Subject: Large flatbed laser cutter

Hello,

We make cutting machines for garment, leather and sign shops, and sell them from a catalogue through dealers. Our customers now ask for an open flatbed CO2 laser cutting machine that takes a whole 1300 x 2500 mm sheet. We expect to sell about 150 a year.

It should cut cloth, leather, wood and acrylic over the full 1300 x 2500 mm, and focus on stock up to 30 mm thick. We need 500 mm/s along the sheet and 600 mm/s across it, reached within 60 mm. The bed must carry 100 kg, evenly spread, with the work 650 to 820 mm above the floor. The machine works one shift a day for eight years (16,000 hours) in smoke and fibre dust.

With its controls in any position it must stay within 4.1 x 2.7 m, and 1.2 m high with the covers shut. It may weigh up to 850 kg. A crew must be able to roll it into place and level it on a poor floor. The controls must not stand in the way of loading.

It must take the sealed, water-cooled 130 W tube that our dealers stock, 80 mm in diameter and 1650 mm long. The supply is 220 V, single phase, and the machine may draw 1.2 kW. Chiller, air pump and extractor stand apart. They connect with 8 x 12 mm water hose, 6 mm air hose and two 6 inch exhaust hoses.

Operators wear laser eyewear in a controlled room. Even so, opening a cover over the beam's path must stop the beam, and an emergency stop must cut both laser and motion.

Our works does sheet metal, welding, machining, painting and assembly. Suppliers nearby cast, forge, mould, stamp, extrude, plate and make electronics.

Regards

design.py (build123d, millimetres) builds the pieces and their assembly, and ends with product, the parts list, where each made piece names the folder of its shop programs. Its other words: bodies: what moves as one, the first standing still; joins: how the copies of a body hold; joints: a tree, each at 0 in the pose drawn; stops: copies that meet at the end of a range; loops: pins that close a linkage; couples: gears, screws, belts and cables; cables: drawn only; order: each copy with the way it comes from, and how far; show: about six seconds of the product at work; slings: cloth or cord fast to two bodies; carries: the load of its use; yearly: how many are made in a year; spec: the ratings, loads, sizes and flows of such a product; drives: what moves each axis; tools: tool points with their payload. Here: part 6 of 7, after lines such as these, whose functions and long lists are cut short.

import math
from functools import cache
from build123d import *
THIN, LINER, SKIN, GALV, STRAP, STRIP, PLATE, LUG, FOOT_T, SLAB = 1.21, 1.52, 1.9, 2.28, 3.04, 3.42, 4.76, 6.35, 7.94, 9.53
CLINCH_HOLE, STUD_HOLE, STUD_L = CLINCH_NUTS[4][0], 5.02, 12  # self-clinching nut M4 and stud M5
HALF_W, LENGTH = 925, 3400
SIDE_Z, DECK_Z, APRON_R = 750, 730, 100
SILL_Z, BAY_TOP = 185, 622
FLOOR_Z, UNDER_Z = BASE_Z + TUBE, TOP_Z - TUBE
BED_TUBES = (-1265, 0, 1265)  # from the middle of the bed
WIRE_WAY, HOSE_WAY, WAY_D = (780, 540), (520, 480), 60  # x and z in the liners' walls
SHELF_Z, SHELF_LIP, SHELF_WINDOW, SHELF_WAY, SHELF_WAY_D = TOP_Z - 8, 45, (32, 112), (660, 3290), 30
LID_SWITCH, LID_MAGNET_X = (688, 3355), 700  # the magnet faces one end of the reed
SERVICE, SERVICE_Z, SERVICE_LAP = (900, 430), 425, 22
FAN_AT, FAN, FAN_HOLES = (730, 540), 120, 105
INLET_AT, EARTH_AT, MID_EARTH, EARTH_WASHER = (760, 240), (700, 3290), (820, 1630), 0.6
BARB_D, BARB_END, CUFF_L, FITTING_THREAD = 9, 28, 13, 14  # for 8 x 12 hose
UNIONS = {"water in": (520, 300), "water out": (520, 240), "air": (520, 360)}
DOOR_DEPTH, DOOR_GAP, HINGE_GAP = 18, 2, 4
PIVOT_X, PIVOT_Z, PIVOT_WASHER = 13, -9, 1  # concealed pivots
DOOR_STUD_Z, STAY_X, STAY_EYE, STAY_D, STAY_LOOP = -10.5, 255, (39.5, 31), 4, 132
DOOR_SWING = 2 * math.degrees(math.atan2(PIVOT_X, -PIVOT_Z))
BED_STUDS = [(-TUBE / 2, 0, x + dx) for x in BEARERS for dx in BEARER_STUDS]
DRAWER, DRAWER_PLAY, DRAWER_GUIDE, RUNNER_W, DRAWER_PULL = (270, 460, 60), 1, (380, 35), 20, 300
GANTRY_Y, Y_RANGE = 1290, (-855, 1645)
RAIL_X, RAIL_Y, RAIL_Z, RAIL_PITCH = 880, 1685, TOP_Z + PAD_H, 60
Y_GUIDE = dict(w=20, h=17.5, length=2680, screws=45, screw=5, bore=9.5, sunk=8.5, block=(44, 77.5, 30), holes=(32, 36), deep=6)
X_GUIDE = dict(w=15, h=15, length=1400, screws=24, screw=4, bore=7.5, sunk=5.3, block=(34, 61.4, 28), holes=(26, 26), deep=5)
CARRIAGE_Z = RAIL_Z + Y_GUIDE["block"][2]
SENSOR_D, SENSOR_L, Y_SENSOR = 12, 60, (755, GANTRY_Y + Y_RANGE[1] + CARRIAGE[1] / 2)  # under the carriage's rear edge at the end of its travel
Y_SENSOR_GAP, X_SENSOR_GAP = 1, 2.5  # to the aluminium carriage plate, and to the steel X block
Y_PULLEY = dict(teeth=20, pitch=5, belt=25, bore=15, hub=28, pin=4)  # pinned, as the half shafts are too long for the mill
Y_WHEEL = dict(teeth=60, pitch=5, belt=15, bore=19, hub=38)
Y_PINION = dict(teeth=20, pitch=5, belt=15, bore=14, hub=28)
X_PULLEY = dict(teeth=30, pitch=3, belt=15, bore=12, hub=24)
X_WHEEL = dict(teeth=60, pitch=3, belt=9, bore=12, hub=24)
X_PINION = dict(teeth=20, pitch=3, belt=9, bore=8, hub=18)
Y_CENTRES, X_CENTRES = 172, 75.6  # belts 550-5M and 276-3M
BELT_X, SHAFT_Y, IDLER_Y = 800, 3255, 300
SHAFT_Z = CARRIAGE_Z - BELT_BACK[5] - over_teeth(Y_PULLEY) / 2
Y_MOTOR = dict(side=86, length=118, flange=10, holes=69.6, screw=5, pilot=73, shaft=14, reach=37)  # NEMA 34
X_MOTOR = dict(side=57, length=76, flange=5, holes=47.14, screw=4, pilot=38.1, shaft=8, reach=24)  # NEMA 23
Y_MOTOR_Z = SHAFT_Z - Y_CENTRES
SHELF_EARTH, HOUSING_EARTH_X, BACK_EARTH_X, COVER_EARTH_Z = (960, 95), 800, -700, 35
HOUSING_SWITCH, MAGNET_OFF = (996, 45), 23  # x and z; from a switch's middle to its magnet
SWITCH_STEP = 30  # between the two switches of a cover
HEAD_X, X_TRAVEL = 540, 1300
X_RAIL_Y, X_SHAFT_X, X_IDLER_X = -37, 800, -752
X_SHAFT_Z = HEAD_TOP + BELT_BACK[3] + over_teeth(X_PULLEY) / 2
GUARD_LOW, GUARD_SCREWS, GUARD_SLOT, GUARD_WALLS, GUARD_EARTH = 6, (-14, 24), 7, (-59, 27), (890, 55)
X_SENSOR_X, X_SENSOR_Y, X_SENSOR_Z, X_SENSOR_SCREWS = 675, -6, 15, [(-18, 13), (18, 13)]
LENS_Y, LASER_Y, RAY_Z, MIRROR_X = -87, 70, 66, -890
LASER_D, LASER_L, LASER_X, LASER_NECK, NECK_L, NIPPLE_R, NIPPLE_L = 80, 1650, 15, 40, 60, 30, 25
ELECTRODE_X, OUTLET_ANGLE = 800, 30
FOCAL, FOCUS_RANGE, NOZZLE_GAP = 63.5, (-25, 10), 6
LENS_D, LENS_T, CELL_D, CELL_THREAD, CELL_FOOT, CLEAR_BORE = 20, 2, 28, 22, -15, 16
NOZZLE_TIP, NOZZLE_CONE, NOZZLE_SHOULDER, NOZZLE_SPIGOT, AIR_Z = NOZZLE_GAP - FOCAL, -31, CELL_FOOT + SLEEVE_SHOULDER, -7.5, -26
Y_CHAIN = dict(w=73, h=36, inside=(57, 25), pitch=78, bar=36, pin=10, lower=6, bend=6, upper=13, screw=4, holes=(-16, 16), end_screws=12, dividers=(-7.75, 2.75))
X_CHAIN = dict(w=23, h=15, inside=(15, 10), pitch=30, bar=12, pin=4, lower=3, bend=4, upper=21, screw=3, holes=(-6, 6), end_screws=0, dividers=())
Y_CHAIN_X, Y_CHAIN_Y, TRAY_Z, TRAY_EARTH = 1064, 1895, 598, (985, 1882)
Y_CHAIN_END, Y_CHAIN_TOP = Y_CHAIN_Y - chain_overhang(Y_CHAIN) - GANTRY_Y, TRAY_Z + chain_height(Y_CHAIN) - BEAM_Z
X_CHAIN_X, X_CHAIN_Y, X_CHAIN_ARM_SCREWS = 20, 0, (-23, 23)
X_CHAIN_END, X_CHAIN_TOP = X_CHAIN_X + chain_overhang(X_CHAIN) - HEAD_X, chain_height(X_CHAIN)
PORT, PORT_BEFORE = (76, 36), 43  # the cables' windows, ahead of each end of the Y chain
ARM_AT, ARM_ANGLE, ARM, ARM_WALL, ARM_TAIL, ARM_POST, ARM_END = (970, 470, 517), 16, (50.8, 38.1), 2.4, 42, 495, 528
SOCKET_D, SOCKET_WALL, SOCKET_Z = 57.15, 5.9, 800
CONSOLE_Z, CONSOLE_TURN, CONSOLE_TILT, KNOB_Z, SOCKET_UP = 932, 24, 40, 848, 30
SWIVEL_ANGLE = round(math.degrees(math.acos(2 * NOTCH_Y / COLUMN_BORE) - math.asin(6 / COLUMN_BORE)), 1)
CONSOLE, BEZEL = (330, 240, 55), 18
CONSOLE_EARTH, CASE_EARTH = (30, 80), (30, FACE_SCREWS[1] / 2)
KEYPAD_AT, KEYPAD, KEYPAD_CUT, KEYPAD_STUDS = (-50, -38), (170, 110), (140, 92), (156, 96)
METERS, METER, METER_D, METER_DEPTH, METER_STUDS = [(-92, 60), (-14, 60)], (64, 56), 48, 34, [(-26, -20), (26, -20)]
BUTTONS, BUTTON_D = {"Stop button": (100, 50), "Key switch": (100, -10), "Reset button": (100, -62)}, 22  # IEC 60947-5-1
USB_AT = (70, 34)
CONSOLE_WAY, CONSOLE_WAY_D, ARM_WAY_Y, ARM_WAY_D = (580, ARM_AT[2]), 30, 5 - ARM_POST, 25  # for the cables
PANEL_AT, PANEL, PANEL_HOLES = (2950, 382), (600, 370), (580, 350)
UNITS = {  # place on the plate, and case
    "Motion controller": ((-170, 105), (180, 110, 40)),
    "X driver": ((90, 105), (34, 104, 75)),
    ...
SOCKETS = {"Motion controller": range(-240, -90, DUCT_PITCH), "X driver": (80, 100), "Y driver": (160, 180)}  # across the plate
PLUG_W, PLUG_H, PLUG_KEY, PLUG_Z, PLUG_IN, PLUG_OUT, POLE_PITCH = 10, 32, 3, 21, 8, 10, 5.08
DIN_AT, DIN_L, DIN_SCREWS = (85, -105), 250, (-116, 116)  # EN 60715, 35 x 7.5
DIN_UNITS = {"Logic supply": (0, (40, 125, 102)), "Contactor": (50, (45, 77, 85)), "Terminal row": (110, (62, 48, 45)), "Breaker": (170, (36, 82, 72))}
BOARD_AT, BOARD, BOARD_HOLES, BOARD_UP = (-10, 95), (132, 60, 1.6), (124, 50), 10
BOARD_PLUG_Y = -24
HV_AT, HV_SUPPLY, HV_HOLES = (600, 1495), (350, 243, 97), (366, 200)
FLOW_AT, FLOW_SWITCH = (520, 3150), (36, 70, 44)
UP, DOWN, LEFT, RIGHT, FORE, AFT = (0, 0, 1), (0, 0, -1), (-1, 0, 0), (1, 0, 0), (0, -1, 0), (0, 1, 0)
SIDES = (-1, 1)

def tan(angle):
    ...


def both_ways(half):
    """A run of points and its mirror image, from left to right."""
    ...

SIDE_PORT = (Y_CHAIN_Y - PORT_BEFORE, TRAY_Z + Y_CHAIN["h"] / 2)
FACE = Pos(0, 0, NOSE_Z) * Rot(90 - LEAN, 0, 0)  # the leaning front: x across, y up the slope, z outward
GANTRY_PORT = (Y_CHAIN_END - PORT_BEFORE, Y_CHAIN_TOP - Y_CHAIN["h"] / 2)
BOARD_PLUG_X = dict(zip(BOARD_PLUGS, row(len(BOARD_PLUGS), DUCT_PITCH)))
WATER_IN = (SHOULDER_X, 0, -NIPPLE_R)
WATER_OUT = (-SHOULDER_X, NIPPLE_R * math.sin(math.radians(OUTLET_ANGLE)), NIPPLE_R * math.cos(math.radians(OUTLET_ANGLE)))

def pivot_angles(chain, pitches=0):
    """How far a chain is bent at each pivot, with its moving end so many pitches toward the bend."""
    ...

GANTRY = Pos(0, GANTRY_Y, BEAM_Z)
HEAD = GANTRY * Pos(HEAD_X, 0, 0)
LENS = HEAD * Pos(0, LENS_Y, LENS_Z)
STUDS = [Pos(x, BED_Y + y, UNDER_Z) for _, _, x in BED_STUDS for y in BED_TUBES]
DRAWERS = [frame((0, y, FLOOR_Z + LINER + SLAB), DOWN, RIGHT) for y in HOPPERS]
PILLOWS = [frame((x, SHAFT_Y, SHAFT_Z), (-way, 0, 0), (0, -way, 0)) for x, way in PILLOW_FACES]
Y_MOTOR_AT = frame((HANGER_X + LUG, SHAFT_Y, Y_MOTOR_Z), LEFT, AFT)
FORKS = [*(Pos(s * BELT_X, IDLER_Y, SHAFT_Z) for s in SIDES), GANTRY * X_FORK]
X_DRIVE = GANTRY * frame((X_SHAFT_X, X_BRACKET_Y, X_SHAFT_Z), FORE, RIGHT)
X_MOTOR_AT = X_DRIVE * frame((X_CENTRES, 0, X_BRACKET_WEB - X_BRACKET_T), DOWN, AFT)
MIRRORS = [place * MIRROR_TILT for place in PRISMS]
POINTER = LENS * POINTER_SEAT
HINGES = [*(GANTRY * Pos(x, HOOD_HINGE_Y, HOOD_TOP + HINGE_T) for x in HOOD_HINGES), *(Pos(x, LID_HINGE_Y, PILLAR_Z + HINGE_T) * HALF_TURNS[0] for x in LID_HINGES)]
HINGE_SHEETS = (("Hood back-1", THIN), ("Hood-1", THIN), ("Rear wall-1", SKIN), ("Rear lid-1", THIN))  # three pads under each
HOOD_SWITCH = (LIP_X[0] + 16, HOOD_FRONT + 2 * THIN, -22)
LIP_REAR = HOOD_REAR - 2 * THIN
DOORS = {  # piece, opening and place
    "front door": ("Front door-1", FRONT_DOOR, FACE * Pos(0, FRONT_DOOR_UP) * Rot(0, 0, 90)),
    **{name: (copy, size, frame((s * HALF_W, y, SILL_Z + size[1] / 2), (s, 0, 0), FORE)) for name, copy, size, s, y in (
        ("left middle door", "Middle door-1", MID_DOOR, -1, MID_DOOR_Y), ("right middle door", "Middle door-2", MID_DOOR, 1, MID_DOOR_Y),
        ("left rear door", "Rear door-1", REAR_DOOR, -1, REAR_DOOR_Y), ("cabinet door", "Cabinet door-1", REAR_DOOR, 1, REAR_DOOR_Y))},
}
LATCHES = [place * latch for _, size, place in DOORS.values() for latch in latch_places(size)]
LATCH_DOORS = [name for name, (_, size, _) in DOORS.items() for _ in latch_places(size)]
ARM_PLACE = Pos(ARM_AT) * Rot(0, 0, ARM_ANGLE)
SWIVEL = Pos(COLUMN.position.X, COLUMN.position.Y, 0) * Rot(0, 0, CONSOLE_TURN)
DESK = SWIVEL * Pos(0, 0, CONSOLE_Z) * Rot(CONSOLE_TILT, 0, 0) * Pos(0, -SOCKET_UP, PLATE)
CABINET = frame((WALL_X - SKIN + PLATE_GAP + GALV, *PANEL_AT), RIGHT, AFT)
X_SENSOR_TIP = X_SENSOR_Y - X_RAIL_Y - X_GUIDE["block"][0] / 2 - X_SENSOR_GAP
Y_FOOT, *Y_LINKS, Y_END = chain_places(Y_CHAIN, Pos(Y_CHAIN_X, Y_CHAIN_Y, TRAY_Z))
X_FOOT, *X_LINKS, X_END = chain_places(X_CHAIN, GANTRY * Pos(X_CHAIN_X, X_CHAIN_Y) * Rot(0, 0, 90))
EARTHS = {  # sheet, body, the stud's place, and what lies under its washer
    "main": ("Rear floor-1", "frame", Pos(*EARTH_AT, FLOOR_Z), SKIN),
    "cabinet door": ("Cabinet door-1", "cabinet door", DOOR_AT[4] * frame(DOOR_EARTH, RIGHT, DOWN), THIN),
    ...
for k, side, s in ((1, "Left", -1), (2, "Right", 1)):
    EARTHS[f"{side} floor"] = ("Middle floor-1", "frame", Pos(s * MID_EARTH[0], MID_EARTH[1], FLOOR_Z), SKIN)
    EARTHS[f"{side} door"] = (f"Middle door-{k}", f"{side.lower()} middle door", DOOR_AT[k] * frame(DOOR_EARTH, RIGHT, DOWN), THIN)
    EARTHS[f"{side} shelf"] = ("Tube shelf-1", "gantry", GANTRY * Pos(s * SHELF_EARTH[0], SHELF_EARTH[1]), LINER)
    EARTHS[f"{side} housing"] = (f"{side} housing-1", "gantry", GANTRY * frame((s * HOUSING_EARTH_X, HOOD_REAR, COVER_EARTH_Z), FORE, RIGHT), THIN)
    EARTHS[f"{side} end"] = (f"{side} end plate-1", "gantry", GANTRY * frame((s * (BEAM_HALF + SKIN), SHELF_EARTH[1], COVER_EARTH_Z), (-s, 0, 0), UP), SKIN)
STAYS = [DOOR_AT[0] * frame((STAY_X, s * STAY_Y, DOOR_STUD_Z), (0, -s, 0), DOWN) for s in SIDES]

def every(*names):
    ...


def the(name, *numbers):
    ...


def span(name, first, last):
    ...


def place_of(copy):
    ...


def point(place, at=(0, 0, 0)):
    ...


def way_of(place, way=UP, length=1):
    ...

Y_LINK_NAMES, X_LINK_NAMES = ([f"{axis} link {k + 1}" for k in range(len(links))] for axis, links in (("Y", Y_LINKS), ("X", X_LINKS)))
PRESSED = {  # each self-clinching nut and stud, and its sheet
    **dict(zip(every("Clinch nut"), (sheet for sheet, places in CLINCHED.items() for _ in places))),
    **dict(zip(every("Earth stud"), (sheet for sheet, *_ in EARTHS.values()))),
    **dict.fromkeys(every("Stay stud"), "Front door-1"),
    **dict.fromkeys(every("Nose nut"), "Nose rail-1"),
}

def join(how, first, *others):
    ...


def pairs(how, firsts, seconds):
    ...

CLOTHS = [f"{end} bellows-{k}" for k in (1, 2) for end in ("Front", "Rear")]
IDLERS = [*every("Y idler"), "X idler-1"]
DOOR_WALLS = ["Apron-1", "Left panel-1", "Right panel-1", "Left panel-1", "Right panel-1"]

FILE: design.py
# Levelling studs, set screws, pivots, spring screws and the screws of the moving axes go in with thread locker, which is not listed
JOINS = [
    # MIG fillets on the frame; skins are stitch-welded and ground flush; lips, keepers, pads, strips and window bars are spot-welded
    *(weld for k, side in ((1, "Left"), (2, "Right")) for weld in (
        *join("weld", f"Long tube-{k}", *span("Cross tube", 1, 5), *every("Leg")[k - 1::2], *every(f"{side} liner", "Middle floor", "Rear floor"), f"{side} panel-1"),
        *join("weld", f"Long tube-{k + 2}", "Cross tube-6", *every("Leg")[k - 1::2], *every("Bed tube"), f"Rail pad-{k}", "Drive shelf-1", f"Y idler seat-{k}", f"{side} casing-1", f"{side} panel-1"),
        *join("weld", f"{side} casing-1", f"Y idler seat-{k}", f"Bed skirt-{k}", "Rear wall-1"),
        *(seam for anchor in the("Bellows anchor", 2 * k - 1, 2 * k) for seam in join("weld", anchor, f"Long tube-{k + 2}", f"{side} casing-1")),
        *join("weld", f"Bed skirt-{k}", *every("Bed tube")),
        *join("weld", f"Left liner-{k}", f"Right liner-{k}"),
        *(seam for part in (f"Drawer guide-{k}", *the("Drawer runner", 2 * k - 1, 2 * k)) for seam in join("weld", part, f"Left liner-{k}", f"Right liner-{k}")),
        *join("weld", f"Pillar-{k}", f"Pillar cheek-{k}", f"Nose side-{k}", f"Nose tab-{k}", "Apron-1"),
        *join("weld", f"Pillar cheek-{k}", "Apron-1"),
        *join("weld", f"{side} panel-1", "Rear panel-1"),
        *join("weld", "Rear wall-1", f"{side} panel-1"),
        *join("weld", f"Housing floor-{k}", *every(f"{side} lip"), f"{side} end plate-1"),
        *join("weld", f"{side} end plate-1", f"{side} lip-2"),
        *join("weld", f"Hopper trough-{k}", *the("Hopper side", 2 * k - 1, 2 * k), *the("Hopper end", 2 * k - 1, 2 * k)),
        *(seam for end in the("Hopper end", 2 * k - 1, 2 * k) for seam in join("weld", end, *the("Hopper side", 2 * k - 1, 2 * k))),
        *join("weld", f"Console handle-{k}", *the("Handle rung", 2 * k - 1, 2 * k)))),
    *pairs("weld", every("Caster plate"), the("Cross tube", 1, 1, 3, 3, 5, 5)),
    *pairs("weld", every("Exhaust duct"), every("Duct flange")),
    *pairs("weld", every("Exhaust duct"), every("Duct screen")),
    *pairs("weld", every("Bearer foot"), [bearer for bearer in every("Bearer") for _ in BED_TUBES]),
    *pairs("weld", every("Pivot lug"), [wall for wall in DOOR_WALLS for _ in SIDES]),
    *pairs("weld", every("Keeper"), DOOR_WALLS[:1] + DOOR_WALLS),
    *join("weld", "Rear floor-1", "Cabinet wall-1"),
    *join("weld", "Rear deck-1", "Bed tube-3", "Rear wall-1"),
    *join("weld", "Nose rail-1", "Bed tube-1"),
    *join("weld", "Cross tube-6", "Rear panel-1", "Drive shelf-1"),
    *pairs("weld", every("Tube cap"), every("Long tube", "Bed tube", "Bed tube")),
    *pairs("weld", every("Hinge pad"), [sheet for sheet, _ in HINGE_SHEETS for _ in range(3)]),
    *join("weld", "Right end plate-1", "Y chain arm-1"),
    *join("weld", "Rear lid-1", "Lid strip-1"),
    *join("weld", "Right panel-1", *every("Tray gusset")),
    *join("weld", "Leg-2", "Arm clevis-1"),
    *join("weld", "Console arm-1", "Arm cap-1", *every("Arm spacer"), "Console post-1"),
    *join("weld", "Console post-1", "Post collar-1"),
    *join("weld", "Socket flange-1", "Console back-1", "Console socket-1"),
    *join("weld", "Console case-1", *every("Handle strip")),
    *join("weld", "Hood-1", *every("Window bar")),
    *pairs("press", every("Bearing 6002 outer"), every("Bearing block")),
    *pairs("press", every("Bearing 6002 inner"), every("Centre shaft") * 2 + every("Half shaft") * 2),
    *pairs("press", every("Bearing 608 outer"), [seat for seat in IDLERS for _ in SIDES]),  # their inner rings slip on the axles
    *join("press", "X drive bracket-1", *every("Bearing 6201 outer")),
    *join("press", "X shaft-1", *every("Bearing 6201 inner")),
    *join("clamp", "Pointer bracket-1", "Lens tube-1"),
    *pairs("press", every("Handle plug"), every("Console handle") * 2),
    *pairs("press", every("Terminal plug"), [f"{name}-1" for name, places in SOCKETS.items() for _ in places]),  # held by their contact springs
    *pairs("press", every("Beam dowel"), every("Carriage plate")),
    *pairs("press", every("Y pulley pin"), every("Half shaft")),
    *pairs("press", PRESSED, PRESSED.values()),
    *pairs("crimp", every("Rivet nut"), every("Bed tube") * len(BED_STUDS)),
    *pairs("press", every("Hose cuff"), ["Laser tube-1"] * 2 + ["Flow switch-1"] * 2 + every("Water union")),
    *pairs("clamp", every("Hose clip"), every("Hose cuff")),
    *join("press", "Console arm-1", "Arm grommet-1"),
    *join("press", "Cabinet wall-1", *every("Plate standoff")),
    *join("press", "Electrical plate-1", *every("Board standoff")),
    *pairs("clamp", every("Coupling"), every("Half shaft")),
    *pairs("clamp", every("Coupling"), ["Centre shaft-1"] * 2),
    *([unit, "Mounting rail-1", "clamp"] for unit in every(*DIN_UNITS)),
    *join("press", "Laser tube-1", *every("Saddle pad")),  # the bands are stretched over the glass
    *pairs("clamp", every("Saddle cap"), every("Saddle pad")),
    *(seam for k, cloth in enumerate(CLOTHS, 1) for seam in join("glue", cloth, *the("Bellows frame", k, k + 4))),
    *join("glue", "Pillar-1", "Warning label-1"),
    *join("glue", "Beam-1", *every("Laser label")),
    *pairs("glue", every("Lid switch"), ["Right lip-1", "Rear panel-1", "Left lip-2", "Right lip-2", "Right lip-1", "Left lip-2", "Right lip-2"]),
    *pairs("glue", every("Lid magnet"), ["Hood-1", "Rear lid-1", "Left housing-1", "Right housing-1", "Hood-1", "Left housing-1", "Right housing-1"]),
    *join("glue", "Hood-1", "Window-1"),  # the pane is bedded in soft silicone
    *(rest for slat in every("Bed slat") for rest in join("rests", slat, *every("Bearer"))),
]


def hinge(name, parent, at, axis, **more):
    return {"name": name, "type": "hinge", "on": parent, "moves": name, "at": at, "axis": axis, **more}


def link_eye(chain, place):
    return {"at": point(place, (0, -chain["pitch"] / 2, 0)), "axis": way_of(place, RIGHT)}


def link_hinges(chain, base, names, places):
    return [hinge(name, before, **link_eye(chain, place), range=[-angle, 180 / chain["bend"] - angle], limp=True)
            for name, before, place, angle in zip(names, [base, *names], places, pivot_angles(chain))]


JOINTS = [
    {"name": "Y", "type": "slide", "on": "frame", "moves": "gantry", "at": [RAIL_X, GANTRY_Y, RAIL_Z + Y_GUIDE["h"]], "axis": AFT, "range": Y_RANGE},
    {"name": "X", "type": "slide", "on": "gantry", "moves": "head", "at": point(HEAD, (0, X_RAIL_Y, X_GUIDE["h"])), "axis": RIGHT, "range": [s * X_TRAVEL / 2 - HEAD_X for s in SIDES]},
    {"name": "focus", "type": "slide", "on": "head", "moves": "lens tube", "at": point(LENS), "axis": UP, "range": FOCUS_RANGE, "holds_by": ["Focus thumb screw-1", "Lens tube-1"]},
    hinge("Y shaft", "frame", [0, SHAFT_Y, SHAFT_Z], RIGHT),
    hinge("Y rotor", "frame", point(Y_MOTOR_AT), RIGHT),
    hinge("left idler", "frame", point(FORKS[0]), RIGHT),
    hinge("right idler", "frame", point(FORKS[1]), RIGHT),
    hinge("X shaft", "gantry", point(X_DRIVE), AFT),
    hinge("X rotor", "gantry", point(X_MOTOR_AT), AFT),
    hinge("X idler", "gantry", point(FORKS[2]), AFT),
    # The hood's three hinges are set to 7 N m in all, and it asks 6 at most; the lid's are set to 9, and it asks 7.5.
    hinge("hood", "gantry", point(HINGES[1]), LEFT, range=[0, 180], holds_by=["Hinge base-2", "Hinge leaf-2"]),
    hinge("rear lid", "frame", point(HINGES[4]), RIGHT, range=[0, 180], holds_by=["Hinge base-5", "Hinge leaf-5"]),
    hinge("console", "frame", point(SWIVEL, (0, 0, KNOB_Z)), UP, range=[-SWIVEL_ANGLE, SWIVEL_ANGLE], lifts_off=True, holds_by=["Swivel screw-1", "Console post-1"]),
    # The front door's two cords come taut at 100 degrees, and stretch if it is let fall.
    *(hinge(name, "frame", point(place, (PIVOT_X, 0, PIVOT_Z)), way_of(place, FORE), range=[0, round(DOOR_SWING, 1)], holds_by="hand",
            after={f"latch {k}": 90 for k, door in enumerate(LATCH_DOORS, 1) if door == name}) for name, (_, _, place) in DOORS.items()),
    *(hinge(f"latch {k}", door, point(place), way_of(place), range=[0, 90], holds_by=[f"Latch body-{k}", f"Latch handle-{k}"])
      for k, (door, place) in enumerate(zip(LATCH_DOORS, LATCHES), 1)),
    *({"name": f"drawer {k}", "type": "slide", "on": "frame", "moves": f"drawer {k}", "at": point(place), "axis": LEFT, "range": [0, DRAWER_PULL], "comes_out": True}
      for k, place in enumerate(DRAWERS, 1)),
    *link_hinges(Y_CHAIN, "frame", Y_LINK_NAMES, Y_LINKS),
    *link_hinges(X_CHAIN, "gantry", X_LINK_NAMES, X_LINKS),
]


def turn_per_mm(pulley):
    return -360 / (pulley["teeth"] * pulley["pitch"])


COUPLES = [
    {"follows": "Y shaft", "drive": "Y", "ratio": turn_per_mm(Y_PULLEY), "between": ["Y pulley-2", "Y belt clamp-2"], "belt": "Y belt-2"},
    {"follows": "Y rotor", "drive": "Y shaft", "ratio": Y_WHEEL["teeth"] / Y_PINION["teeth"], "between": ["Y motor pulley-1", "Y large pulley-1"], "belt": "Y reduction belt-1"},
    {"follows": "left idler", "drive": "Y shaft", "between": ["Y idler-1", "Y pulley-1"], "belt": "Y belt-1"},
    {"follows": "right idler", "drive": "Y shaft", "between": ["Y idler-2", "Y pulley-2"], "belt": "Y belt-2"},
    {"follows": "X shaft", "drive": "X", "ratio": turn_per_mm(X_PULLEY), "between": ["X pulley-1", "X belt clamp-1"], "belt": "X belt-1"},
    {"follows": "X rotor", "drive": "X shaft", "ratio": X_WHEEL["teeth"] / X_PINION["teeth"], "between": ["X motor pulley-1", "X large pulley-1"], "belt": "X reduction belt-1"},
    {"follows": "X idler", "drive": "X shaft", "between": ["X idler-1", "X pulley-1"], "belt": "X belt-1"},
]


# ======================================================================== Cables and hoses
def via(body, base, *points):
    """Corners of a cable's way; a fourth number is how far ahead of the corner its bend starts."""
    return [(body, (base * Pos(*p[:3])).position, p[3] if len(p) > 3 else None) for p in points]


def in_base(*points):
    return via("frame", Location(), *points)


def in_gantry(*points):
    return via("gantry", GANTRY, *points)

def cable(d, finish, *legs):
    """Straight runs between the corners, with bends of a little over three diameters."""
    way = [corner for leg in legs for corner in leg]
    heads = [(b[1] - a[1]).normalized() for a, b in zip(way, way[1:])]
    through = [(way[0][0], way[0][1], heads[0])]
    for (body, at, given), a, b in zip(way[1:], heads, heads[1:]):
        lead = given or max(3.3 * d * tan(a.get_angle(b) / 2), 1)
        through += [(body, at - a * lead, a), (body, at + b * lead, b)]
    through.append((way[-1][0], way[-1][1], heads[-1]))
    through = [now for now, before in zip(through, [None] + through) if not before or (now[1] - before[1]).length > 0.5]
    return {"d": d, "finish": finish, "through": [[body, [round(v, 2) for v in at], [round(v, 3) for v in head]] for body, at, head in through]}


def terminal(name, x, z=20, lane=0):
    """From a unit's terminal, through a slot, into the wire duct. On the board, x is a plug's name."""
    if name == "Interlock board":
        x, y, z = BOARD_AT[0] + BOARD_PLUG_X[x], BOARD_AT[1] + BOARD_PLUG_Y - 3, BOARD_UP + 2
    else:
        middle, high = (UNITS[name][0][1], UNITS[name][1][1]) if name in UNITS else (DIN_AT[1], DIN_UNITS[name][1][1])
        y = middle - math.copysign(high / 2, middle)
    return via("frame", CABINET, (x, y, z), (x, lane, z))


def link(d, finish, a, xa, b, xb, z, lane):
    return cable(d, finish, terminal(a, xa, z, lane), terminal(b, xb, z, lane)[::-1])


def to_bays(name, x, z, dx, dz, y):
    """From a terminal along the duct, through the liners' grommets, and forward to y."""
    start = terminal(name, x, z)
    return start + in_base((start[-1][1].X, 2630, PANEL_AT[1]), (WIRE_WAY[0] + dx, 2540, WIRE_WAY[1] + dz), (WIRE_WAY[0] + dx, y, WIRE_WAY[1] + dz))


def hose_way(dx, dz):
    return in_base((HOSE_WAY[0] + dx, 2620, HOSE_WAY[1] + dz), (HOSE_WAY[0] + dx, 1995, HOSE_WAY[1] + dz))


def round_chain(chain, bodies, places, dx, dz):
    halves = [chain["pitch"] / 2 + dz * tan(angle / 2) for angle in pivot_angles(chain)]
    return [corner for body, place, half in zip(bodies, places, halves) for corner in via(body, place, (dx, -half, -dz, half))]


def y_chain(dx, dz):
    """Out through the side wall, round the chain in one lane, and in through the gantry's end."""
    x, turn, low = Y_CHAIN_X + dx, PORT_BEFORE + dx, SIDE_PORT[1] - dz
    return [*in_base((860, Y_CHAIN_Y - turn, low), (x, Y_CHAIN_Y - turn, low, turn)), *round_chain(Y_CHAIN, [*Y_LINK_NAMES, "gantry"], [*Y_LINKS, Y_END], dx, dz),
            *in_gantry((x, Y_CHAIN_END - turn, GANTRY_PORT[1] + dz, turn), (980, Y_CHAIN_END - turn, GANTRY_PORT[1] + dz))]


X_LANE_Z = X_CHAIN_TOP - X_CHAIN["h"] / 2


def x_chain(dy, out):
    """Behind the home switch, along the beam, round the chain and out at the head."""
    low, y = X_CHAIN["h"] / 2, X_CHAIN_Y + dy
    return [*in_gantry((900, 56 + dy, low), (630, 56 + dy, low), (520, y, low)), *round_chain(X_CHAIN, [*X_LINK_NAMES, "head"], [*X_LINKS, X_END], dy, 0),
            *via("head", HEAD, (out, y, X_LANE_Z))]


def to_console(s, lane, *ends):
    """Out through the side wall, past the bolts, along the arm and up the post."""
    y, z = CONSOLE_WAY
    return [*in_base((WIRE_WAY[0] + 40, y + 4 * s, z + lane), (955 + 14 * s, y + 4 * s, z + lane)),
            *via("frame", ARM_PLACE, (14 * s, ARM_TAIL + 25, lane), (14 * s, -50, lane), (4 * s, -200, lane - 6), (4 * s, lane + 3 - ARM_POST, lane - 6)),
            *via("frame", SWIVEL, (4 * s, lane, SOCKET_Z)), *via("console", DESK, (4 * s, SOCKET_UP + 3 + lane, 4), *ends)]


def lug(name, *bend):
    """From an earth stud's tip outward."""
    _, body, place, _ = EARTHS[name]
    return via(body, place, (0, 0, STUD_L), *bend)


def strap(a, b):
    return cable(3, "green rubber", a, b[::-1])


HV_FACE, HV_Z = HV_AT[0] + HV_SUPPLY[0] / 2, FLOOR_Z + 50
FLOW_Z, UNION_Y, BARB_Y = FLOOR_Z + SKIN + FLOW_SWITCH[2] / 2, LENGTH - FITTING_THREAD, LENGTH - BARB_END
OFF_STUD, OFF_DOOR, ALONG_HINGE = (0, 0, 24), (70, 0, 24), (50, 0, 24)


def at_laser_supply(y):
    return in_base((HV_FACE + 45, y, HV_Z), (HV_FACE, y, HV_Z))


def on_tube(at, dx=0):
    return (LASER_X + at[0] + dx, LASER_Y + at[1], RAY_Z + at[2])


def in_console(*points):
    return via("console", DESK, *points)


def beside(button, gap):
    x, y = BUTTONS[button]
    return (x + BUTTON_D / 2 + gap, y, 24)


# Supply rails. A cable holds all the cores of its circuit, out and back.
#   220 V, 6 A: inlet > breaker > filter > terminal row > logic supply, and > contactor > drive supply,
#     and > the contactor > first laser contactor > second laser contactor > laser supply.
#   Earth: inlet > main stud > terminal row > Y chain > tube shelf; straps go on to the hood, housings, end plates and reduction guard.
#     From the floors' studs, leads go to the doors by the supplies, the chain tray, and through the arm to the console's back, case and face.
#   48 V, 7.3 A: drive supply > Y driver (8.3 A) > Y motor (5.8 A), and > X driver (5 A) > Y chain > X motor (3.5 A).
#   24 V, 3.2 A: logic supply > controller, fan, and > stop button > key switch > reset button > contactor coil,
#     and > the contactor's second auxiliary contact > interlock board (500 mA fuse).
#     The coil's line also feeds the safety relay, and through it the coils of both laser contactors.
#   5 V: controller > keypad and USB socket; interlock board > both chains > red pointer (30 mA).
#   40 kV to strike, 38 mA: laser supply > Y chain > anode; cathode > Y chain > laser supply.
# Signals
#   Controller > step and direction to each driver, fire and power to the laser supply.
#   The meters read two 0 to 5 V signals at the laser supply: the set power on the left, and its tube current monitor on the right.
#   Both home switches go to the controller, and so does the rear lid's switch, which halts the axes.
#   The hood and both housings have two switches each, one in each channel of the safety relay. It starts only if the mirror contacts show both laser contactors open.
#   Its third contact holds two relays on the interlock board. K1 needs the flow switch too, and enables the laser supply.
#     K2 closes the controller's door input: when it drops, axes and firing halt until the job is started again on the keypad.
#   The contactor's first auxiliary contact bridges the reset button. The stop button drops the contactor and the safety relay, and so both drives and the laser.
#     K1 and K2 drop with it, so the job halts too, and the reset button alone starts neither axes nor beam.
#   The steppers have no brakes or encoders. Cables are tied to both end brackets of each chain; the ties are left out
CABLES = [
    cable(8, "black rubber", terminal("Breaker", 180), in_base((632, 3280, PANEL_AT[1]), (INLET_AT[0], 3330, INLET_AT[1]), (INLET_AT[0], UNION_Y, INLET_AT[1]))),
    cable(3.5, "green rubber", in_base((INLET_AT[0], UNION_Y, INLET_AT[1] - 6), (INLET_AT[0], EARTH_AT[1], INLET_AT[1] - 6), (*EARTH_AT, INLET_AT[1] - 6), (*EARTH_AT, FLOOR_Z + STUD_L))),
    cable(3.5, "green rubber", terminal("Terminal row", 140, 30), in_base((642, EARTH_AT[1], PANEL_AT[1]), (642, EARTH_AT[1], FLOOR_Z + 10), (EARTH_AT[0] - 2.5, EARTH_AT[1], FLOOR_Z + 10))),
    strap(lug("cabinet door", OFF_STUD, OFF_DOOR), lug("main", OFF_STUD)),
    strap(lug("hood", OFF_STUD, ALONG_HINGE), lug("hood top", OFF_STUD, ALONG_HINGE)),  # a loop that lets the hood fold right back
    strap(lug("hood back", OFF_STUD), lug("shelf", (0, 0, COVER_EARTH_Z))),
    *(strap(lug(f"{side} housing", OFF_STUD) + in_gantry((s * HOUSING_EARTH_X, 118, 122), (s * SHELF_EARTH[0], 118, 122)), lug(f"{side} shelf", OFF_STUD))
      for side, s in zip(("Left", "Right"), SIDES)),  # long enough for the housing to lift off
    *(strap(lug(f"{side} end"), lug(f"{side} shelf", (0, 0, COVER_EARTH_Z))) for side in ("Left", "Right")),
    strap(lug("guard", OFF_STUD), lug("Right shelf", (0, 0, GUARD_EARTH[1]))),
    strap(lug("tray", OFF_STUD) + in_base((850, TRAY_EARTH[1], TRAY_Z + 22), (WIRE_WAY[0] + 6, 1830, WIRE_WAY[1] - 18), (WIRE_WAY[0] + 6, MID_EARTH[1], WIRE_WAY[1] - 18)),
          lug("Right floor", OFF_STUD)),
    strap(lug("console case", OFF_STUD), lug("console back", OFF_STUD)),
    *(strap(lug(f"{side} door", OFF_STUD, OFF_DOOR), lug(f"{side} floor", OFF_STUD)) for side in ("Left", "Right")),
    link(6, "black rubber", "Breaker", 160, "Mains filter", 260, 12, 0),
    link(6, "black rubber", "Mains filter", 240, "Terminal row", 120, 27, 4),
    link(6, "black rubber", "Terminal row", 100, "Contactor", 60, 12, 0),
    link(5, "black rubber", "Terminal row", 80, "Logic supply", 0, 32, 0),
    link(6, "black rubber", "Contactor", 40, "Drive supply", -80, 26, 0),
    link(5, "red rubber", "Drive supply", -120, "Y driver", 180, 33, -5),
    link(5, "red rubber", "Drive supply", -140, "X driver", 100, 28, -5),
    link(4, "red rubber", "Logic supply", 0, "Motion controller", -100, 10, -6),
    link(4, "red rubber", "Contactor", 60, "Interlock board", "24V IN", 20, -8),
    link(4, "red rubber", "Logic supply", 0, "Contactor", 40, 20, -8),
    link(6, "black rubber", "Contactor", 40, "First laser contactor", 200, 36.5, 3),
    link(6, "black rubber", "First laser contactor", 220, "Second laser contactor", 260, 36.5, 3),
    link(4, "red rubber", "Contactor", 60, "Safety relay", 140, 16, -10),
    link(4, "red rubber", "Safety relay", 140, "First laser contactor", 200, 27.5, 10),
    link(4, "red rubber", "First laser contactor", 220, "Second laser contactor", 260, 27.5, 10),
    link(3.5, "grey rubber", "Safety relay", 120, "Interlock board", "HOOD", 16, 10),
    link(4, "grey rubber", "Motion controller", -120, "X driver", 80, 10, 8),
    link(4, "grey rubber", "Motion controller", -140, "Y driver", 160, 15, 8),
    link(4, "grey rubber", "Motion controller", -160, "Interlock board", "DOOR", 12, 5),
    cable(4, "black rubber", terminal("Logic supply", 0, 24, 6), in_base((636, 3300, PANEL_AT[1] + 6), (FAN_AT[0], 3385, 430), (FAN_AT[0], 3385, FAN_AT[1] - FAN / 2))),
    cable(8, "black rubber", terminal("Y driver", 180), in_base((632, 3345, PANEL_AT[1]), (400, 3345, 520), (130, SHAFT_Y, 500), (130, SHAFT_Y, Y_MOTOR_Z - Y_MOTOR["side"] / 2))),
    cable(4, "grey rubber", terminal("Motion controller", -180, 30), in_base((642, Y_SENSOR[1], PANEL_AT[1]), (*Y_SENSOR, PANEL_AT[1]), (*Y_SENSOR, CARRIAGE_Z - Y_SENSOR_GAP - SENSOR_L))),
    cable(3.5, "grey rubber", terminal("Motion controller", -180, 18, -4),
          in_base((630, 3260, PANEL_AT[1] - 4), (*SHELF_WAY, 450), (*SHELF_WAY, SIDE_Z + 4), (SHELF_WAY[0], LID_SWITCH[1], SIDE_Z + 4), (LID_SWITCH[0] - 14, LID_SWITCH[1], SIDE_Z + 4))),
    cable(4, "grey rubber", terminal("Interlock board", "FLOW"), in_base((624, 3320, PANEL_AT[1]), (560, 3320, 280), (*FLOW_AT, 270), (*FLOW_AT, FLOOR_Z + SKIN + FLOW_SWITCH[2]))),
    # laser supply: mains, control, enable
    cable(7, "black rubber", to_bays("Second laser contactor", 260, 18, -14, -10, 1420), at_laser_supply(1420)),
    cable(5, "grey rubber", to_bays("Motion controller", -200, 10, -5, -16, 1460), at_laser_supply(1460)),
    cable(3.5, "grey rubber", to_bays("Interlock board", "ENABLE", 12, -3, -6, 1490), at_laser_supply(1490)),
    # through the Y chain: high voltage, return, X motor, X home switch, hood switch, earth, pointer
    cable(8, "red rubber", at_laser_supply(1580)[::-1], in_base((WIRE_WAY[0] + 12, 1580, WIRE_WAY[1]), (WIRE_WAY[0] + 12, 1830, WIRE_WAY[1])), y_chain(-2.5, 5),
          in_gantry((900, LASER_Y, RAY_Z + 37), on_tube((ELECTRODE_X + 8, 0, 37)))),
    cable(4, "black rubber", at_laser_supply(1530)[::-1], in_base((WIRE_WAY[0] + 12, 1530, WIRE_WAY[1] - 10), (WIRE_WAY[0] + 12, 1830, WIRE_WAY[1] - 10)), y_chain(-20, 0),
          in_gantry((880, 107, 4.5), (-700, 107, 4.5), on_tube((35 - ELECTRODE_X, 0, -46)), on_tube((-ELECTRODE_X, 0, -52)), on_tube((-ELECTRODE_X, 0, -35)))),
    cable(8, "black rubber", to_bays("X driver", 100, 20, 0, 14, 1965), y_chain(-13, 5),
          in_gantry((950, -65, X_SHAFT_Z), (X_SHAFT_X + X_CENTRES + X_MOTOR["side"] / 2, -65, X_SHAFT_Z))),
    cable(3.5, "grey rubber", to_bays("Motion controller", -220, 15, 10, 14, 1965), y_chain(-20, 5),
          in_gantry((900, 72, X_SENSOR_Z), (X_SENSOR_X, 72, X_SENSOR_Z), (X_SENSOR_X, X_SENSOR_Y - X_SENSOR_TIP + SENSOR_L, X_SENSOR_Z))),
    cable(3.5, "grey rubber", to_bays("Safety relay", 120, 12, 15, 9, 1965), y_chain(-20, -5),
          in_gantry((960, -125, 30), (900, HOOD_SWITCH[1] + 4, HOOD_SWITCH[2]), (HOOD_SWITCH[0] + 14, HOOD_SWITCH[1] + 4, HOOD_SWITCH[2]))),
    cable(3.5, "grey rubber", in_gantry((HOOD_SWITCH[0] + 14, HOOD_SWITCH[1] + 4, HOOD_SWITCH[2] + 4), (880, HOOD_SWITCH[1] + 4, HOOD_SWITCH[2] + 4), (1005, -120, 70), (1005, 60, 70),
                                        (HOUSING_SWITCH[0], 90, HOUSING_SWITCH[1]), (HOUSING_SWITCH[0], LIP_REAR - 8, HOUSING_SWITCH[1]))),
    cable(3.5, "grey rubber", in_gantry(*both_ways([(880, 125, 4.5), (940, LIP_REAR - 5, HOUSING_SWITCH[1]), (HOUSING_SWITCH[0] - 14, LIP_REAR - 5, HOUSING_SWITCH[1])]))),
    # from each cover's first switch to its second
    cable(3, "grey rubber", in_gantry((HOOD_SWITCH[0], HOOD_SWITCH[1] + 4, HOOD_SWITCH[2] + 7), (HOOD_SWITCH[0], HOOD_SWITCH[1] + 4, HOOD_SWITCH[2] + SWITCH_STEP - 7))),
    *(cable(3, "grey rubber", in_gantry((s * HOUSING_SWITCH[0], LIP_REAR - 4, HOUSING_SWITCH[1] - 7), (s * HOUSING_SWITCH[0], LIP_REAR - 4, HOUSING_SWITCH[1] - SWITCH_STEP + 7))) for s in SIDES),
    cable(3.5, "green rubber", to_bays("Terminal row", 140, 25, 18, 3, 1965), y_chain(-25, -5),
          in_gantry((SHELF_EARTH[0], 30, 10), (SHELF_EARTH[0], SHELF_EARTH[1] - 2.5, 10))),
    cable(3, "black rubber", to_bays("Interlock board", "POINTER", 12, 10, 4, 1965), y_chain(-25, 5), x_chain(4, 58),
          via("head", HEAD, (58, LENS_Y - 30, X_LANE_Z), (34, LENS_Y - 30, 10)), via("lens tube", LENS, (34, -30, 10)), via("lens tube", POINTER, (24, 0, 31), (0, 0, 31), (0, 0, 20))),
    # cooling water in, water out through the flow switch, and air
    cable(12, "white rubber", in_base((HOSE_WAY[0], BARB_Y, UNIONS["water in"][1]), (HOSE_WAY[0], 2900, UNIONS["water in"][1])), hose_way(-9, -6), y_chain(22, 0),
          in_gantry(on_tube(WATER_IN, 115), on_tube(WATER_IN, NIPPLE_L))),
    cable(12, "white rubber", in_base((FLOW_AT[0], FLOW_AT[1] - FLOW_SWITCH[1] / 2, FLOW_Z), (FLOW_AT[0], 2950, FLOW_Z)), hose_way(9, -6), y_chain(10, 0),
          in_gantry((880, 117, 9), (-835, 117, 9), on_tube(WATER_OUT, -85), on_tube(WATER_OUT, -NIPPLE_L))),
    cable(12, "white rubber", in_base((FLOW_AT[0], FLOW_AT[1] + FLOW_SWITCH[1] / 2, FLOW_Z), (FLOW_AT[0], 3240, FLOW_Z),
                                      (FLOW_AT[0], 3320, UNIONS["water out"][1]), (FLOW_AT[0], BARB_Y, UNIONS["water out"][1]))),
    cable(6, "#9db7d6 rubber", in_base((HOSE_WAY[0], UNION_Y, UNIONS["air"][1]), (HOSE_WAY[0], 2900, UNIONS["air"][1])), hose_way(0, 10), y_chain(-13, -6), x_chain(-3, 50),
          via("head", HEAD, (50, LENS_Y, X_LANE_Z), (50, LENS_Y, 10)), via("lens tube", LENS, (CELL_D / 2 + 11, 0, 25), (CELL_D / 2 + 11, 0, AIR_Z + 17))),
    # console: earth, keypad, stop circuit, meters
    cable(3.5, "green rubber", lug("Right floor", OFF_STUD), in_base((WIRE_WAY[0] + 8, 1600, WIRE_WAY[1] + 12), (WIRE_WAY[0] + 8, 680, WIRE_WAY[1] + 12)),
          to_console(1, 4, (8, 58, 10), (8, CONSOLE_EARTH[1], 10), (CONSOLE_EARTH[0] - 2.5, CONSOLE_EARTH[1], 10))),
    cable(5, "grey rubber", to_bays("Motion controller", -240, 25, -16, 2, 680), to_console(-1, -3, (-16, 44, 12), (-53, 56, 12), (-53, 26, 40), (-53, KEYPAD_AT[1] + KEYPAD_CUT[1] / 2, 40))),
    cable(5, "black rubber", to_bays("Contactor", 60, 34, -12, 10, 680), to_console(1, -3, (16, 44, 12), (60, 50, 24), (BUTTONS["Stop button"][0] - BUTTON_D / 2, BUTTONS["Stop button"][1], 24))),
    *(cable(3, "red rubber", in_console((a[0], a[1] - BUTTON_D / 2, 24), (b[0], b[1] + BUTTON_D / 2, 24))) for a, b in zip(BUTTONS.values(), list(BUTTONS.values())[1:])),
    cable(3, "black rubber", in_console(beside("Reset button", 0), beside("Reset button", 15), beside("Stop button", 15), beside("Stop button", 0))),
    cable(5, "black rubber", at_laser_supply(1395)[::-1], in_base((WIRE_WAY[0] + 8, 1395, WIRE_WAY[1]), (WIRE_WAY[0] + 8, 680, WIRE_WAY[1])),
          to_console(-1, 4, (-8, METERS[1][1] - 10, CONSOLE[2] - LINER - METER_DEPTH))),
    *(cable(3, "black rubber", in_console((METERS[0][0] + METER_D / 2, METERS[0][1], z), (METERS[1][0] - METER_D / 2, METERS[1][1], z))) for z in (28, 36)),
    cable(4, "black rubber", in_console((USB_AT[0], 22 - CONSOLE[1] / 2, USB_AT[1]), (USB_AT[0], -70, USB_AT[1]), (KEYPAD_AT[0] + KEYPAD_CUT[0] / 2, -70, USB_AT[1]))),
    # the front door's polyamide cords, slack while it is shut
    *(cable(STAY_D, "black plastic", via("front door", stay, (5, 0, THIN + 2.5), (STAY_LOOP, 0, THIN + 2.5)),
            via("frame", latch, (STAY_EYE[0], s * STAY_EYE[1], DOOR_STUD_Z - STAY_LOOP), (STAY_EYE[0], s * STAY_EYE[1], -DOOR_DEPTH))) for s, stay, latch in zip(SIDES, STAYS, LATCHES)),
]


# ======================================================================== Order of assembly
def listed(copies):
    return [copies] if isinstance(copies, str) else list(copies)


def prepared(copies):
    """A sheet comes with its nuts and studs pressed in."""
    return [f"@clinched {copy}" if copy in PRESSED.values() else copy for copy in listed(copies)]


def first(copies):
    return [{"put": prepared(copies)}]


def put(copies, way=UP, travel=300, **more):
    return [{"put": prepared(copies), "from": way, "travel": travel, **more}]


def lead(copies, *moves):
    """The moves run from the piece's place outward."""
    return [{"put": listed(copies), "path": moves}]


def fit(copies, sign=1, travel=40, **more):
    """Each comes in along its own z; those that share a direction share a step."""
    ways = {}
    for copy in listed(copies):
        ways.setdefault(way_of(place_of(copy), (0, 0, sign)), []).append(copy)
    return [step for way, some in ways.items() for step in put(some, way, travel, **more)]


def threaded(copies):
    return [{"put": listed(copies), "in_place": "threaded"}]


def group(name, *steps):
    return [{"group": name, "steps": [step for some in steps for step in some]}]


def clinch(sheet):
    inserts = [insert for insert in PRESSED if PRESSED[insert] == sheet]
    return group(f"clinched {sheet}", [{"put": [sheet]}], fit([nut for nut in inserts if "nut" in nut], 1, 10), fit([stud for stud in inserts if "stud" in stud], -1, 20))


def earth_nuts(*sheets):
    studs = [k for k, (sheet, *_) in enumerate(EARTHS.values(), 1) if sheet in sheets]
    return fit(the("Earth washer", *studs), 1, 20) + fit(the("Earth nut", *studs), 1, 20)


def hose_ends(*numbers):
    return fit(the("Hose cuff", *numbers), 1, 20) + fit(the("Hose clip", *numbers), 1, 20)


def end_stop(k):
    return [*group(f"stop {k}", first(f"End stop-{k}"), fit(f"Buffer-{k}")), *put(f"@stop {k}"), *fit(the("End stop screw", 2 * k - 1, 2 * k))]


def bearing(number, k):
    return [f"Bearing {number} inner-{k}", f"Bearing {number} outer-{k}"]


def rail_screws(name, blocks, axis):
    """The blocks are pushed aside for the screws that they cover."""
    def covered(screw):
        return any((place_of(screw).position - place_of(b).position).length < 50 for b in blocks)
    return fit([s for s in every(name) if not covered(s)]) + fit([s for s in every(name) if covered(s)], aside={b: [-260 * v for v in axis] for b in blocks})


def idler_unit(k):
    return [*group(f"idler {k}", first(IDLERS[k - 1]), fit(bearing(608, 2 * k - 1), -1), fit(f"Idler spacer-{k}"), fit(bearing(608, 2 * k))),
            *group(f"fork {k}", first(f"Idler fork-{k}"), put(f"@idler {k}", UP, 50), put(the("Idler washer", 2 * k - 1, 2 * k), UP, 50), fit(f"Idler axle-{k}", 1, 80), fit(f"Idler nut-{k}")),
            *put(f"@fork {k}"), *fit(the("Fork washer", 2 * k - 1, 2 * k)), *fit(the("Fork screw", 2 * k - 1, 2 * k))]


def mirror_unit(k, mount):
    three, two = (3 * k - 2, 3 * k - 1, 3 * k), (2 * k - 1, 2 * k)
    return [*group(f"mirror {k}", first(f"Mirror plate-{k}"), fit(f"Mirror-{k}"), fit(f"Mirror ring-{k}"), fit(the("Adjuster lock nut", *three)), fit(the("Adjusting screw", *three))),
            *group(f"mount {k}", first(mount), put(f"@mirror {k}", way_of(MIRRORS[k - 1]), 40), fit(the("Mirror spring", *two)), fit(the("Spring screw", *two)))]


def behind_door(name, copy, sign=1):
    """The front door is hung on the bench. For the others it is passed in through the open bed or the service opening."""
    move = way_of(place_of(copy), UP, 40 * sign)
    x, _, z = place_of(copy).position + move
    if name == "front door":
        return lead(copy, move, (0, 360, 0))
    if "middle" in name:
        return lead(copy, move, (-x / 2, 0, 0), (0, 0, 700))
    return lead(copy, move, (-x / 8, 0, 0), (0, 0, BAY_TOP - z), (-x / 2, 0, 0), (0, 0, SERVICE_Z - BAY_TOP), (0, 900, 0))


def door_unit(n, name):
    copy, _, place = DOORS[name]
    out, latches = way_of(place), [k for k, door in enumerate(LATCH_DOORS, 1) if door == name]
    inside = [*((pivot, 1) for pivot in the("Door pivot", 2 * n - 1, 2 * n)), *((cam, -1) for cam in the("Latch cam", *latches)), *((screw, 1) for screw in the("Latch screw", *latches))]
    return [*group(name, first(copy), *(fit([f"Latch body-{k}", f"Latch handle-{k}"]) for k in latches), fit(the("Latch nut", *latches)), earth_nuts(copy),
                   *(fit(every(part)) for part in ("Stay eye", "Stay nut") if name == "front door")),
            *put(f"@{name}", out, 60), *put(the("Pivot washer", 2 * n - 1, 2 * n), out, 30), *(step for part, sign in inside for step in behind_door(name, part, sign))]


def side_unit(k, side, s):
    out = (s, 0, 0)
    return [*group(f"{side} wall", first(f"{side} panel-1"), put(the("Pivot lug", 2 * k + 1, 2 * k + 2, 2 * k + 5, 2 * k + 6) + the("Keeper", k + 2, k + 4), (-s, 0, 0), 60)),
            *put(f"@{side} wall", out)]


def pillar_unit(k, s):
    return [*group(f"pillar {k}", first(f"Pillar-{k}"), put(f"Pillar cheek-{k}", (-s, 0, 0), 30), put(f"Nose side-{k}", (s, 0, 0), 30), put(f"Nose tab-{k}", AFT, 200)),
            *put(f"@pillar {k}", (s, 0, 0), 60)]


def gantry_end(k, side, s):
    """End plate, floor and lips slide on from the beam's end; the housing comes down over them."""
    out = (s, 0, 0)
    return [*group(f"{side} end", first(f"Housing floor-{k}"), put(every(f"{side} lip")), put(f"{side} end plate-1", out, 40),
                   *(put(part, out, 40) for part in ("Y chain arm-1", "Port grommet-2") if s > 0), earth_nuts(f"{side} end plate-1"), fit(the("Lid switch", k + 2, k + 5)),
                   fit(the("Lid switch", 1, 5)) if s > 0 else []),
            *put(f"@{side} end", out, 320),
            *group(f"{side} housing", first(f"{side} housing-1"), earth_nuts(f"{side} housing-1"), fit(the("Lid magnet", k + 2, k + 5)))]


def half_shaft_unit(k, s):
    out = (s, 0, 0)
    return [*group(f"half shaft {k}", first(f"Half shaft-{k}"), put(f"@block {k + 2}", out, 80), put(f"@block {k + 4}", (-s, 0, 0), 80),
                   put(f"Y pulley-{k}", out, 60), fit(f"Y pulley pin-{k}")),
            *put(f"Coupling-{k}", out, 40), *lead(f"@half shaft {k}", (s * 24, 0, 0), (0, 0, 200))]


BY_SERVICE_OPENING, BY_CABINET_DOOR = [(0, 0, 100), (-200, 0, 0), (0, 350, 0)], [(0, -100, 0), (40, 0, 0), (0, -100, 0), (0, 0, -60), (360, 0, 0)]
ORDER = [
    *(step for sheet in dict.fromkeys(PRESSED.values()) for step in clinch(sheet)),
    # the weldment
    *first(the("Long tube", 1, 2)), *put(span("Cross tube", 1, 5)), *put(every("Caster plate"), DOWN, 40), *put(every("Leg")),
    *group("cabinet wall", first("Cabinet wall-1"), fit(every("Plate standoff"), -1)),
    *put(every("Left liner", "Middle floor", "Rear floor"), UP, 600), *put(every("Right liner"), UP, 600), *put("@cabinet wall", UP, 600), *put(every("Drawer guide", "Drawer runner"), UP, 600),
    *put(the("Long tube", 3, 4)), *put(every("Bed tube"), RIGHT, 1900), *fit(every("Tube cap")), *put("Cross tube-6"), *put("Drive shelf-1"), *put(every("Rail pad")),
    *put(every("Bed skirt")), *put("Rear deck-1"), *put("Nose rail-1"),
    *(step for k, side in ((1, "Left"), (2, "Right")) for step in (*group(f"{side} casing", first(f"{side} casing-1"), put(f"Y idler seat-{k}", DOWN, 120)), *put(f"@{side} casing"))),
    *put(every("Bellows anchor")), *group("rear wall", first("Rear wall-1"), fit(span("Hinge pad", 7, 9))), *put("@rear wall"), *put("Rear panel-1", AFT),
    *side_unit(1, "Left", -1), *side_unit(2, "Right", 1), *put(every("Arm clevis", "Tray gusset"), RIGHT),
    # after coating: casters, grommets and rivet nuts
    *put(every("Caster"), DOWN, 40), *fit(every("Caster screw")), *fit(every("Liner grommet", "Console grommet", "Shelf grommet", "Rivet nut"), 1, 20), *put("Port grommet-1", RIGHT, 20),
    # electrics and services
    *group("electrics", first("Electrical plate-1"), fit(every("Board standoff"), -1), fit("Mounting rail-1"), fit(the("Unit screw", 1, 2)),
           *(put(unit, AFT, 320) for unit in every(*DIN_UNITS)), fit(every(*UNITS, "Wire duct", "Interlock board"), 1, 120), fit(every("Unit screw")[2:-6] + every("Board screw"))),
    *put("@electrics", RIGHT, 400), *fit(every("Plate screw")), *lead(every("Terminal plug"), (0, 0, -PLUG_IN - 1), (400, 0, 0)),
    *lead("Laser supply-1", (0, 0, 20), (600, 0, 0)), *lead(every("Unit screw")[-6:-2], (0, 0, 130), (700, 0, 0)),
    *group("flow switch", first("Flow switch-1"), hose_ends(3, 4)), *lead("@flow switch", *BY_SERVICE_OPENING), *lead(every("Unit screw")[-2:], *BY_SERVICE_OPENING),
    *lead("Cabinet fan-1", *BY_CABINET_DOOR), *fit(every("Fan screw", "Water union", "Air union", "Mains inlet")), *lead(every("Fan nut"), *BY_CABINET_DOOR),
    *earth_nuts("Rear floor-1", "Middle floor-1"), *fit("Lid switch-2"),
    *(step for some in (span("Fitting nut", 1, 4), the("Hose cuff", 5, 6), the("Hose clip", 5, 6)) for step in lead(some, (0, -40, 0), (-400, 0, 0), (0, 350, 0))),
    # Y guides and drive
    *put(["Y rail-1", *the("Y block", 1, 2)]), *put(["Y rail-2", *the("Y block", 3, 4)]), *rail_screws("Y rail screw", every("Y block"), AFT),
    *(step for k in (1, 2, 3, 4) for step in end_stop(k)),
    *fit("Home switch-1", 1, 80), *fit(the("Home switch nut", 1, 2)),
    *group("Y motor", first(["Y stator-1", "Y rotor-1"]), put("Y motor key-1", AFT, 50), fit("Y motor pulley-1"), fit("Set screw-2")),
    *group("Y drive", first("Motor hanger-1"), put("@Y motor", RIGHT, 150), fit(every("Y motor screw"), 1, 140), fit(every("Y motor nut"))),
    *lead("@Y drive", (0, 0, -120), (0, 300, 0)), *fit(every("Hanger screw")),
    *(step for k in range(1, len(PILLOWS) + 1) for step in group(f"block {k}", first(f"Bearing block-{k}"), fit(bearing(6002, k)))),
    *group("centre shaft", first("Centre shaft-1"), put("Y large key-1", UP, 30), put("Y large pulley-1", LEFT, 110), fit("Set screw-1"), put("@block 1", LEFT, 60)),
    *lead("@centre shaft", (0, 0, 25), (0, 15, 0), (0, 0, 200)), *threaded("Y reduction belt-1"), *put("@block 2", RIGHT, 60),
    *half_shaft_unit(1, -1), *half_shaft_unit(2, 1), *fit(every("Bearing block screw")), *fit(every("Coupling screw")),
    *idler_unit(1), *idler_unit(2), *threaded(every("Y belt")),
    *group("left carriage", first("Carriage plate-1"), fit("Beam dowel-1")), *put("@left carriage"),
    *group("right carriage", first("Carriage plate-2"), fit("Beam dowel-2")), *put("@right carriage"),
    *fit(every("Y block screw")), *put("Y belt clamp-1", RIGHT, 150), *put("Y belt clamp-2", LEFT, 150), *fit(every("Y tension screw"), 1, 120),
    *(step for s, k in zip(SIDES, (1, 5)) for step in lead(span("Y clamp screw", k, k + 3), (0, 0, -300), (0, 150, 0), (s * 300, 0, 0))),
    *put(every("Carriage shroud")), *fit(every("Shroud screw")),
    *(step for k, cloth in enumerate(CLOTHS, 1) for step in put([cloth, *the("Bellows frame", k, k + 4)])), *fit(every("Bellows screw"), 1, 55),
    # nose, doors, hoppers and bed
    *group("nose", first("Apron-1"), put(the("Pivot lug", 1, 2) + the("Keeper", 1, 2), way_of(FACE, DOWN), 60), pillar_unit(1, -1), pillar_unit(2, 1), door_unit(1, "front door")),
    *put("@nose", FORE, 400), *fit(every("Nose screw", "Nose tab screw")),
    *(step for n, name in enumerate(DOORS, 1) if n > 1 for step in door_unit(n, name)),
    *(step for k in (1, 2) for step in (
        *group(f"hopper {k}", first(f"Hopper trough-{k}"), put(the("Hopper side", 2 * k - 1, 2 * k)), put(f"Hopper end-{2 * k - 1}", FORE, 400), put(f"Hopper end-{2 * k}", AFT, 400)), *put(f"@hopper {k}", UP, 650),
        *group(f"duct {k}", first(f"Exhaust duct-{k}"), put(f"Duct flange-{k}", RIGHT, 60), put(f"Duct screen-{k}", LEFT, 30)), *put(f"@duct {k}", RIGHT, 900),
        *group(f"drawer {k}", first(f"Scrap drawer-{k}"), fit(f"Bow handle-{k + 1}"), fit(the("Bow handle screw", 2 * k + 1, 2 * k + 2))),
        *lead(f"@drawer {k}", (-400, 0, 0), (0, 0, 30), (-700, 0, 0)))),
    *fit(every("Hopper screw", "Duct flange screw")), *put(every("Levelling stud")),
    *put(every("Levelling nut")[:len(STUDS)]),
    *(step for k in (1, 2, 3) for step in (*group(f"bearer {k}", first(f"Bearer-{k}"), put(span("Bearer foot", 3 * k - 2, 3 * k), DOWN, 60)), *put(f"@bearer {k}"))),
    *put(every("Levelling nut")[len(STUDS):]), *put(every("Bed slat")),
    # beam and X drive
    *put("Beam-1"), *fit(every("Beam bolt"), 1, 110), *put(["X rail-1", "X block-1"]), *rail_screws("X rail screw", ["X block-1"], RIGHT), *end_stop(5), *end_stop(6),
    *group("tube shelf", first("Tube shelf-1"), earth_nuts("Tube shelf-1")), *put("@tube shelf"), *put("X idler seat-1"), *fit(every("X seat screw")), *idler_unit(3),
    *group("X motor", first(["X stator-1", "X rotor-1"]), fit("X motor pulley-1"), fit("Set screw-5")),
    # The front bearing is pressed onto the bare shaft. A sleeve on both of its rings then presses the two home, while an anvil backs the rear inner ring through the bracket's lip.
    *group("X shaft", first("X shaft-1"), fit(bearing(6201, 2), 1, 60)),
    *group("X drive", first("X drive bracket-1"), fit(bearing(6201, 1)), fit("Bearing circlip-1"), put("@X shaft", FORE, 80), fit("X shaft washer-1", -1),
           fit("X shaft washer-2"), put(every("X key"), UP, 50), fit("X pulley-1", -1), fit("X large pulley-1"), fit(the("Set screw", 3, 4)),
           put("@X motor", FORE, 60), threaded("X reduction belt-1"), fit(every("X motor screw")), fit(every("X motor nut"))),
    *put("@X drive"), *fit(every("X bracket screw")),
    # head
    *mirror_unit(3, "Head block-1"),
    *group("pointer", first("Pointer holder-1"), fit("Red pointer-1"), fit("Pointer nut-1")),
    *group("nozzle", first("Nozzle-1"), fit("Nozzle lock ring-1"), fit("Air elbow-1")), *group("sleeve", first("Sleeve-1"), fit("Sleeve lock ring-1")),
    *group("lens", first("Lens tube-1"), put("Lens-1", DOWN, 30), put("Lens ring-1", DOWN, 30), put("Pointer bracket-1", DOWN, 30), fit("Pointer clamp screw-1"), put("@nozzle", DOWN, 30),
           put("@pointer", FORE, 50), fit("Pointer pivot screw-1")),
    *group("head", first("Head plate-1"), put("@mount 3", UP, 40), fit(every("Head block screw")), put("@sleeve", DOWN, 30), put("@lens", DOWN, 80), fit("Focus thumb screw-1"),
           put("X chain arm-1", AFT, 30), fit(every("Head edge screw"))),
    *put("@head"), *fit(every("X block screw")), *threaded("X belt-1"), *lead("X belt clamp-1", (0, 0, 5), (80, 0, 0), (0, -60, 0)), *fit(every("X clamp screw")), *fit("X tension screw-1"),
    *group("reduction guard", first("Reduction guard-1"), earth_nuts("Reduction guard-1")), *put("@reduction guard"), *put("Pulley guard-1", FORE, 120), *fit(every("Guard screw")),
